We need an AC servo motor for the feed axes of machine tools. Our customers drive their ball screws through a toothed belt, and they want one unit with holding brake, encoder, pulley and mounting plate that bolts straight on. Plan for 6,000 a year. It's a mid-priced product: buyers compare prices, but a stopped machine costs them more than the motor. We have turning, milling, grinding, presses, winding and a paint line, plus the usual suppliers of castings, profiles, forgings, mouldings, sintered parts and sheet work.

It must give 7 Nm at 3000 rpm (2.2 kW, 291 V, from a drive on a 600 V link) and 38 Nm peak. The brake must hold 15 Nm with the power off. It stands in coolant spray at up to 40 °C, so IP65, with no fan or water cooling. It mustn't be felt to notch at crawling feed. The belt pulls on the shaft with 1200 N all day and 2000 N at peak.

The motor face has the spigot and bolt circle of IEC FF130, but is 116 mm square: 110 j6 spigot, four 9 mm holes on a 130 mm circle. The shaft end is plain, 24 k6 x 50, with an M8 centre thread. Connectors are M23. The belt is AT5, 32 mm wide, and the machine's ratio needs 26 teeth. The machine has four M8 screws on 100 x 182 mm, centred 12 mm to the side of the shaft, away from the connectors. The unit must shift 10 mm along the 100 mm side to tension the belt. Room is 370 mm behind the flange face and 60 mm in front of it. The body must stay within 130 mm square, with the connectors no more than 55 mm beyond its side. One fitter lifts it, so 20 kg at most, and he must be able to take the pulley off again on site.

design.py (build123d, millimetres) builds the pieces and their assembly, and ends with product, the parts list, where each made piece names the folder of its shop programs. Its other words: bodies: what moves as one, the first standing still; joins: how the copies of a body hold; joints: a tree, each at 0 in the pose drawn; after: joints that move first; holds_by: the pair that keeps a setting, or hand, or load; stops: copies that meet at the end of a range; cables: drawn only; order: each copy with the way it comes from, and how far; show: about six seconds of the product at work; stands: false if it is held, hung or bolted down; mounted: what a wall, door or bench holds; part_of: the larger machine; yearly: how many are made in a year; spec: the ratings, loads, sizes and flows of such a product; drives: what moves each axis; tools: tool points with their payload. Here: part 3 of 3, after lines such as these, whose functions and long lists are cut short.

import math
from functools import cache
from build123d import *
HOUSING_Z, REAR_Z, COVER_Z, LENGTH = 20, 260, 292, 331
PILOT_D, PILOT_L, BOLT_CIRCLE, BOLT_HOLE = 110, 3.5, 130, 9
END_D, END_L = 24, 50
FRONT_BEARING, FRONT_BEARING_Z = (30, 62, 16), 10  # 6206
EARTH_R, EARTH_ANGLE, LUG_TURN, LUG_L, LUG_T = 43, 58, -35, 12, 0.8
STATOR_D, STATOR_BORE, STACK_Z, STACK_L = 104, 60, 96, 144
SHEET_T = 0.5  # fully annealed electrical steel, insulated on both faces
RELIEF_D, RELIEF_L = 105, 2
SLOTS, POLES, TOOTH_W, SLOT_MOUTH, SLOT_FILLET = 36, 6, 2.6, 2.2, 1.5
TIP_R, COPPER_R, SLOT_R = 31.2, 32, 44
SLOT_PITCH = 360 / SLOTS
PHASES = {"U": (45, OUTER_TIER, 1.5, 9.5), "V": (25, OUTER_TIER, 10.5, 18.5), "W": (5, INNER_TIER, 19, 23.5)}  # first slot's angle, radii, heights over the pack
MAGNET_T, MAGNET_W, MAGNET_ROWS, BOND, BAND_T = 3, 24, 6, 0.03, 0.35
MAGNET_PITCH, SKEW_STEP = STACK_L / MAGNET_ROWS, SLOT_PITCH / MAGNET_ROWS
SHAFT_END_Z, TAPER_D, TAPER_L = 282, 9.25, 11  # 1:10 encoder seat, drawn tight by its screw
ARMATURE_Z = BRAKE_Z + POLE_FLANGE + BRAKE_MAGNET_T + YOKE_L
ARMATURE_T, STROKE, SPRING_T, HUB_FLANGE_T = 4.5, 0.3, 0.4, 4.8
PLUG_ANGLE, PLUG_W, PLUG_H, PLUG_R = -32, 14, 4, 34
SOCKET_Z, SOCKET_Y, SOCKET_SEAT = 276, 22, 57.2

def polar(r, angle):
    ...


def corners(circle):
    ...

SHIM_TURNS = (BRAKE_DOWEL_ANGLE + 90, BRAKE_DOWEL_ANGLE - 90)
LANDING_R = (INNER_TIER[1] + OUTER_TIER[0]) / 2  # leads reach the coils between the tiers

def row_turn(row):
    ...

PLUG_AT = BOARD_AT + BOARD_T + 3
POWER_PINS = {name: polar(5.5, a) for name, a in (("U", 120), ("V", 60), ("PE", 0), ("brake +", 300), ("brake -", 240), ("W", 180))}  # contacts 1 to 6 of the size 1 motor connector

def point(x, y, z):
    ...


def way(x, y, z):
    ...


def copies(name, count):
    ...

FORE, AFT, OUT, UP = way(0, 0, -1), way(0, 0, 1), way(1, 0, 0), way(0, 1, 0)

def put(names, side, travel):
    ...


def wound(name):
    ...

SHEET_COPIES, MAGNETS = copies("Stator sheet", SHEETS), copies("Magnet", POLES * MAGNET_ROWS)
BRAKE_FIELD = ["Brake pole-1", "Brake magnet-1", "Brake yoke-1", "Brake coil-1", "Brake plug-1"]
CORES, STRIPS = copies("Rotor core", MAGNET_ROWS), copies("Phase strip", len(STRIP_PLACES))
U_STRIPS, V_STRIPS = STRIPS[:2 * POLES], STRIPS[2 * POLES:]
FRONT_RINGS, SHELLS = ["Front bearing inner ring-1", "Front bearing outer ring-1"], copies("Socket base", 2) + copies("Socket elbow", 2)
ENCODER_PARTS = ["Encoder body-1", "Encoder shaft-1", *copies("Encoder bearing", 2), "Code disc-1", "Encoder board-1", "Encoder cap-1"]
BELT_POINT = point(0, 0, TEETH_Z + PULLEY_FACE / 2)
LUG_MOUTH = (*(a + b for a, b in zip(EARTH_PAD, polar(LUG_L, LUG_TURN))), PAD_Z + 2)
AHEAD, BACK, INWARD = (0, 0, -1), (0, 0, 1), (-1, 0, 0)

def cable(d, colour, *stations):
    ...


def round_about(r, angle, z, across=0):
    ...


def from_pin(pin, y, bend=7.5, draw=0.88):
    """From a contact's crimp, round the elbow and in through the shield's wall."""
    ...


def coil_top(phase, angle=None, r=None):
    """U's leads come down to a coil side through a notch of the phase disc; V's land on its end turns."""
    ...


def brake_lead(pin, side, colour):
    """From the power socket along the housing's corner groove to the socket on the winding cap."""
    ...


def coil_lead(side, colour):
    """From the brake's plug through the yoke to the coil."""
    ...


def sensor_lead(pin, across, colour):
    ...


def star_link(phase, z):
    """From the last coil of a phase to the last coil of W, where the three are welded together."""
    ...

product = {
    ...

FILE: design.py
    "joins": [
        *[[a, b, "glue"] for a, b in zip(SHEET_COPIES, SHEET_COPIES[1:])],  # bonded in the die, so that no weld shorts them
        *[[sheet, "Housing-1", how] for sheet in SHEET_COPIES[math.ceil(RELIEF_L / SHEET_T):] for how in ("press", "glue")],  # shrunk in, and bonded
        ["End insulator-1", SHEET_COPIES[0], "glue"], ["End insulator-2", SHEET_COPIES[-1], "glue"],  # impregnating varnish
        *[[f"Winding {phase}-1", name, "glue"] for phase in PHASES for name in copies("End insulator", 2)],  # the varnish holds them in the slots too
        *[[name, "Winding U-1", "glue"] for name in copies("Phase barrier", 2) + U_STRIPS],
        *[[name, "Winding V-1", "glue"] for name in copies("Phase disc", 2) + V_STRIPS],
        ["Winding cap-1", "End insulator-1", "glue"], ["Brake socket-1", "Winding cap-1", "glue"],  # the socket by its foot only, after the varnish
        ["Brake plug-1", "Brake yoke-1", "glue"],  # potted with the coil
        ["Temperature sensor-1", "Winding W-1", "glue"],
        *[[name, "Shaft-1", "press"] for name in (*CORES, *copies("Balance ring", 2), "Brake hub-1", "Front bearing inner ring-1", "Rear bearing inner ring-1")],  # put on hot
        *[[name, CORES[k % MAGNET_ROWS], "glue"] for k, name in enumerate(MAGNETS)],
        ["Rotor band-1", "Magnet-1", "glue"],  # cured on all the magnets
        *[[name, "Front shield-1", "press"] for name in ("Lip seal-1", "Front bearing outer ring-1", "Brake dowel-1")], ["Shield dowel-1", "Housing-1", "press"],
        ["Encoder plug-1", "Encoder board-1", "press"],  # held by its contacts and a latch
        ["Power insert-1", "Socket elbow-1", "press"], ["Signal insert-1", "Socket elbow-2", "press"],  # clipped in
        *[[name, "Housing-1", "press"] for name in copies("Drive stud", 2)],
        *[["Pulley-1", name, "stake"] for name in copies("Pulley rim", 2)],
        ["Pulley clamp-1", "Shaft-1", "press"], ["Pulley clamp-1", "Pulley-1", "press"],  # both slide on, and are wedged by the pulley's screw
    ],
    "joints": [
        {"name": "shaft", "type": "hinge", "on": "frame", "moves": "rotor", "at": point(0, 0, FRONT_BEARING_Z), "axis": AFT, "after": {"brake": STROKE}},
        {"name": "brake", "type": "slide", "on": "rotor", "moves": "armature", "at": point(0, 0, ARMATURE_Z), "axis": AFT, "range": [0, STROKE], "holds_by": "load"},  # the brake's magnets shut it, its spring opens it
    ],
    "stops": [
        {"joint": "brake", "at": 0, "between": ["Brake armature-1", "Brake yoke-1"]},
        {"joint": "brake", "at": STROKE, "between": ["Brake armature-1", "Brake spring-1"]},
    ],
    "drives": [{"joint": "shaft", "by": ["Winding U-1", "Magnet-1"], "rated": 7, "peak": 38, "speed": 18000, "brake": True}],
    "tools": [{"on": "Pulley-1", "at": BELT_POINT, "payload_kg": 120}],
    # Supplies, all from the drive in the cabinet, which also holds their fuses and the stop circuit: it slows the shaft, drops the brake supply and cuts the phases.
    #   Phases U, V, W: inverter on a 600 V link, 291 V, 4.9 A rated, 6.1 A at stall, 33 A peak; power socket, three leads of 1.5 mm2; star point in the end turns.
    #   Earth: power socket, 1.5 mm2, to a lug under a screw of its own in the rear shield.
    #   Brake: 24 V, 0.75 A, from the drive's brake output; power socket, two leads of 0.5 mm2 along the housing's corner groove to the brake's socket and plug.
    #   Encoder: 5 V, 0.12 A, from the drive's encoder input; signal socket, a 14-core lead with a keyed plug on the encoder's board.
    #   Temperature sensor: 2 mA from the drive's sensor input; signal socket, two leads of 0.25 mm2.
    # The leads are laced to the end turns and crimped in the inserts; the lacing is left out
    "cables": [
        cable(2.4, "black", *from_pin(POWER_PINS["U"], SOCKET_Y), ((37.5, 25.5, SOCKET_Z - 3.5), (-1, 1.8, -1.3)), (round_about(LANDING_R, PHASES["U"][0], REAR_Z), AHEAD), (coil_top("U"), AHEAD)),
        cable(2.4, "brown", *from_pin(POWER_PINS["V"], SOCKET_Y), ((39.7, 17.7, SOCKET_Z - 7), (0.1, 0.2, -1)), (coil_top("V"), AHEAD)),
        cable(2.4, "grey", *from_pin(POWER_PINS["W"], SOCKET_Y), ((36.5, 18.5, SOCKET_Z - 6), (-1, -1.1, -0.3)), (coil_top("W", 2 * SLOT_PITCH, COPPER_R + 2), (-0.3, -0.3, -1))),
        star_link("U", 22.5), star_link("V", 20.5),
        cable(2.4, "#8fb52a", *from_pin(POWER_PINS["PE"], SOCKET_Y), (LUG_MOUTH, (*polar(-1, LUG_TURN), 0))),
        brake_lead("brake +", 1, "red"), brake_lead("brake -", -1, "blue"), coil_lead(1, "red"), coil_lead(-1, "blue"),
        cable(3.6, "grey", *from_pin((0, 0), -SOCKET_Y, bend=12)[:3], ((52, -SOCKET_Y, SOCKET_Z), INWARD), ((40, -SOCKET_Y, SOCKET_Z + 12), BACK),
              (round_about(PLUG_R + 12, PLUG_ANGLE, SHAFT_END_Z + PLUG_AT - 12), BACK), (round_about(PLUG_R, PLUG_ANGLE, SHAFT_END_Z + PLUG_AT), (*polar(-1, PLUG_ANGLE), 0))),
        sensor_lead(6, 0.8, "brown"), sensor_lead(5, -0.8, "white"),
    ],
    "order": [
        {"put": ["Housing-1"]},
        {"group": "stator", "steps": [
            {"put": SHEET_COPIES[:1]}, *[put(name, AFT, 5) for name in SHEET_COPIES[1:]], put("End insulator-1", FORE, 5), put("End insulator-2", AFT, 5),
            wound("Winding U-1"), put(U_STRIPS[:POLES], FORE, 12), put(U_STRIPS[POLES:], AFT, 12), put("Phase barrier-1", FORE, 5), put("Phase barrier-2", AFT, 5),
            wound("Winding V-1"), put(V_STRIPS[:POLES], FORE, 12), put(V_STRIPS[POLES:], AFT, 12), put("Phase disc-1", FORE, 5), put("Phase disc-2", AFT, 5),
            wound("Winding W-1"), put("Temperature sensor-1", AFT, 10), put("Winding cap-1", FORE, 30), put("Brake socket-1", FORE, 10)]},
        put("@stator", AFT, 205),  # the brake socket's leads lie along the pack, and slide into their groove with it
        put("Shield dowel-1", FORE, 15),
        {"group": "rotor", "steps": [
            {"put": ["Shaft-1"]}, put("Balance ring-2", FORE, 300), *[put(CORES[k], FORE, END_L + STACK_Z + (k + 1) * MAGNET_PITCH + 5) for k in reversed(range(MAGNET_ROWS))], put("Balance ring-1", FORE, 150),
            *[put(name, way(*polar(1, 360 / POLES * (k // MAGNET_ROWS) + row_turn(k % MAGNET_ROWS)), 0), 10) for k, name in enumerate(MAGNETS)], wound("Rotor band-1"),
            put("Brake key-1", OUT, 10), put(["Brake hub-1", "Brake spring-1", "Brake armature-1"], FORE, 120), put("Hub circlip-1", FORE, 95),
            # Here the rotor is balanced, then magnetised in a six-pole fixture that its ribs clock, north and south in turn; each pole is checked.
            put(["Rear bearing inner ring-1", "Rear bearing outer ring-1"], AFT, 30),
            {"group": "front shield", "steps": [
                {"put": ["Front shield-1"]}, put("O-ring-1", AFT, 10), put(FRONT_RINGS, AFT, 25), put("Brake dowel-1", AFT, 15), put("Keeper-1", AFT, 15),
                put(BRAKE_FIELD, AFT, 10), *[put(f"Brake shim-{k + 1}", way(*polar(1, turn), 0), 60) for k, turn in enumerate(SHIM_TURNS)],
                put(copies("Sealing washer", 4), FORE, 15), put(copies("Brake screw", 4), FORE, 50)]},
            # A sleeve through the seal's bore presses the inner ring on. The brake's gap then lies open for a feeler; to alter it, only the four screws come out.
            put("@front shield", FORE, 125), put("Snap ring-1", FORE, 65)]},
        put("@rotor", FORE, 270), put(copies("Front screw", 4), FORE, 35), put("Lip seal-1", FORE, 60),
        {"group": "rear shield", "steps": [{"put": ["Rear shield-1"]}, put("O-ring-2", FORE, 10), put("O-ring-3", AFT, 10), put("Wave washer-1", FORE, 30)]},
        put("@rear shield", AFT, 40), put(copies("Rear screw", 4), AFT, 45),
        put(copies("Lead bush", 2), OUT, 15), put(copies("Socket gasket", 2), OUT, 10), put(SHELLS, OUT, 10), put(copies("Socket screw", 8), OUT, 60),
        put(["Power insert-1", "Signal insert-1"], FORE, 35), put("Earth lug-1", AFT, 25), put("Lock washer-1", AFT, 25), put("Earth screw-1", AFT, 30),
        {"group": "encoder", "steps": [{"put": ENCODER_PARTS}, put("Encoder coupling-1", FORE, 20), put(copies("Coupling screw", 2), FORE, 20)]},
        put("@encoder", AFT, 35), put("Encoder screw-1", AFT, 70), put(copies("Clamp bar", 2), AFT, 45), put(copies("Clamp screw", 4), AFT, 50),
        put("Encoder plug-1", way(*polar(1, PLUG_ANGLE), 0), 12), put("Encoder cover-1", AFT, 35), put(copies("Cover screw", 4), AFT, 55),
        put("Rating plate-1", UP, 10), put(copies("Drive stud", 2), UP, 10),
        {"group": "pulley", "steps": [{"put": ["Pulley-1"]}, put("Pulley rim-1", FORE, 10), put("Pulley rim-2", AFT, 10)]},
        put("Pulley clamp-1", FORE, 55), put("@pulley", FORE, 55), put("Thrust cap-1", FORE, 15), put("Pulley screw-1", FORE, 25), put("Adapter plate-1", FORE, 60),
        *[{"put": [f"Flange screw-{k + 1}"], "path": [[22 * v for v in AFT], [30 * v for v in way(x, y, 0)]]} for k, (x, y) in enumerate(corners(BOLT_CIRCLE))],
    ],
    "show": [
        {"move": {"brake": STROKE}, "seconds": 0.4},
        {"move": {"shaft": 90}, "seconds": 0.8}, {"move": {"shaft": 810}, "seconds": 2.2, "steady": True}, {"move": {"shaft": 0}, "seconds": 2.2},
        {"move": {"brake": 0}, "seconds": 0.4},
    ],
    "stands": False, "mounted": ["Adapter plate-1"],  # at work the plate is bolted to the machine, whose guard covers the belt
    "spec": {
        "grams": 15800,  # 14 kg for the motor with its brake; 1.8 kg for plate and pulley is an estimate
        "volts": 291, "watts": 2200, "ip": 65,
        "loads": [{"on": "Pulley-1", "newtons": 2000, "way": OUT, "at": BELT_POINT}, {"joint": "shaft", "newton_metres": 38}],  # both strands at the peak torque
        "mates": [["Front shield-1", "PCD 130"], ["Shaft-1", "M8"], ["Socket elbow-1", "M23"], ["Socket elbow-2", "M23"]],
    },
}
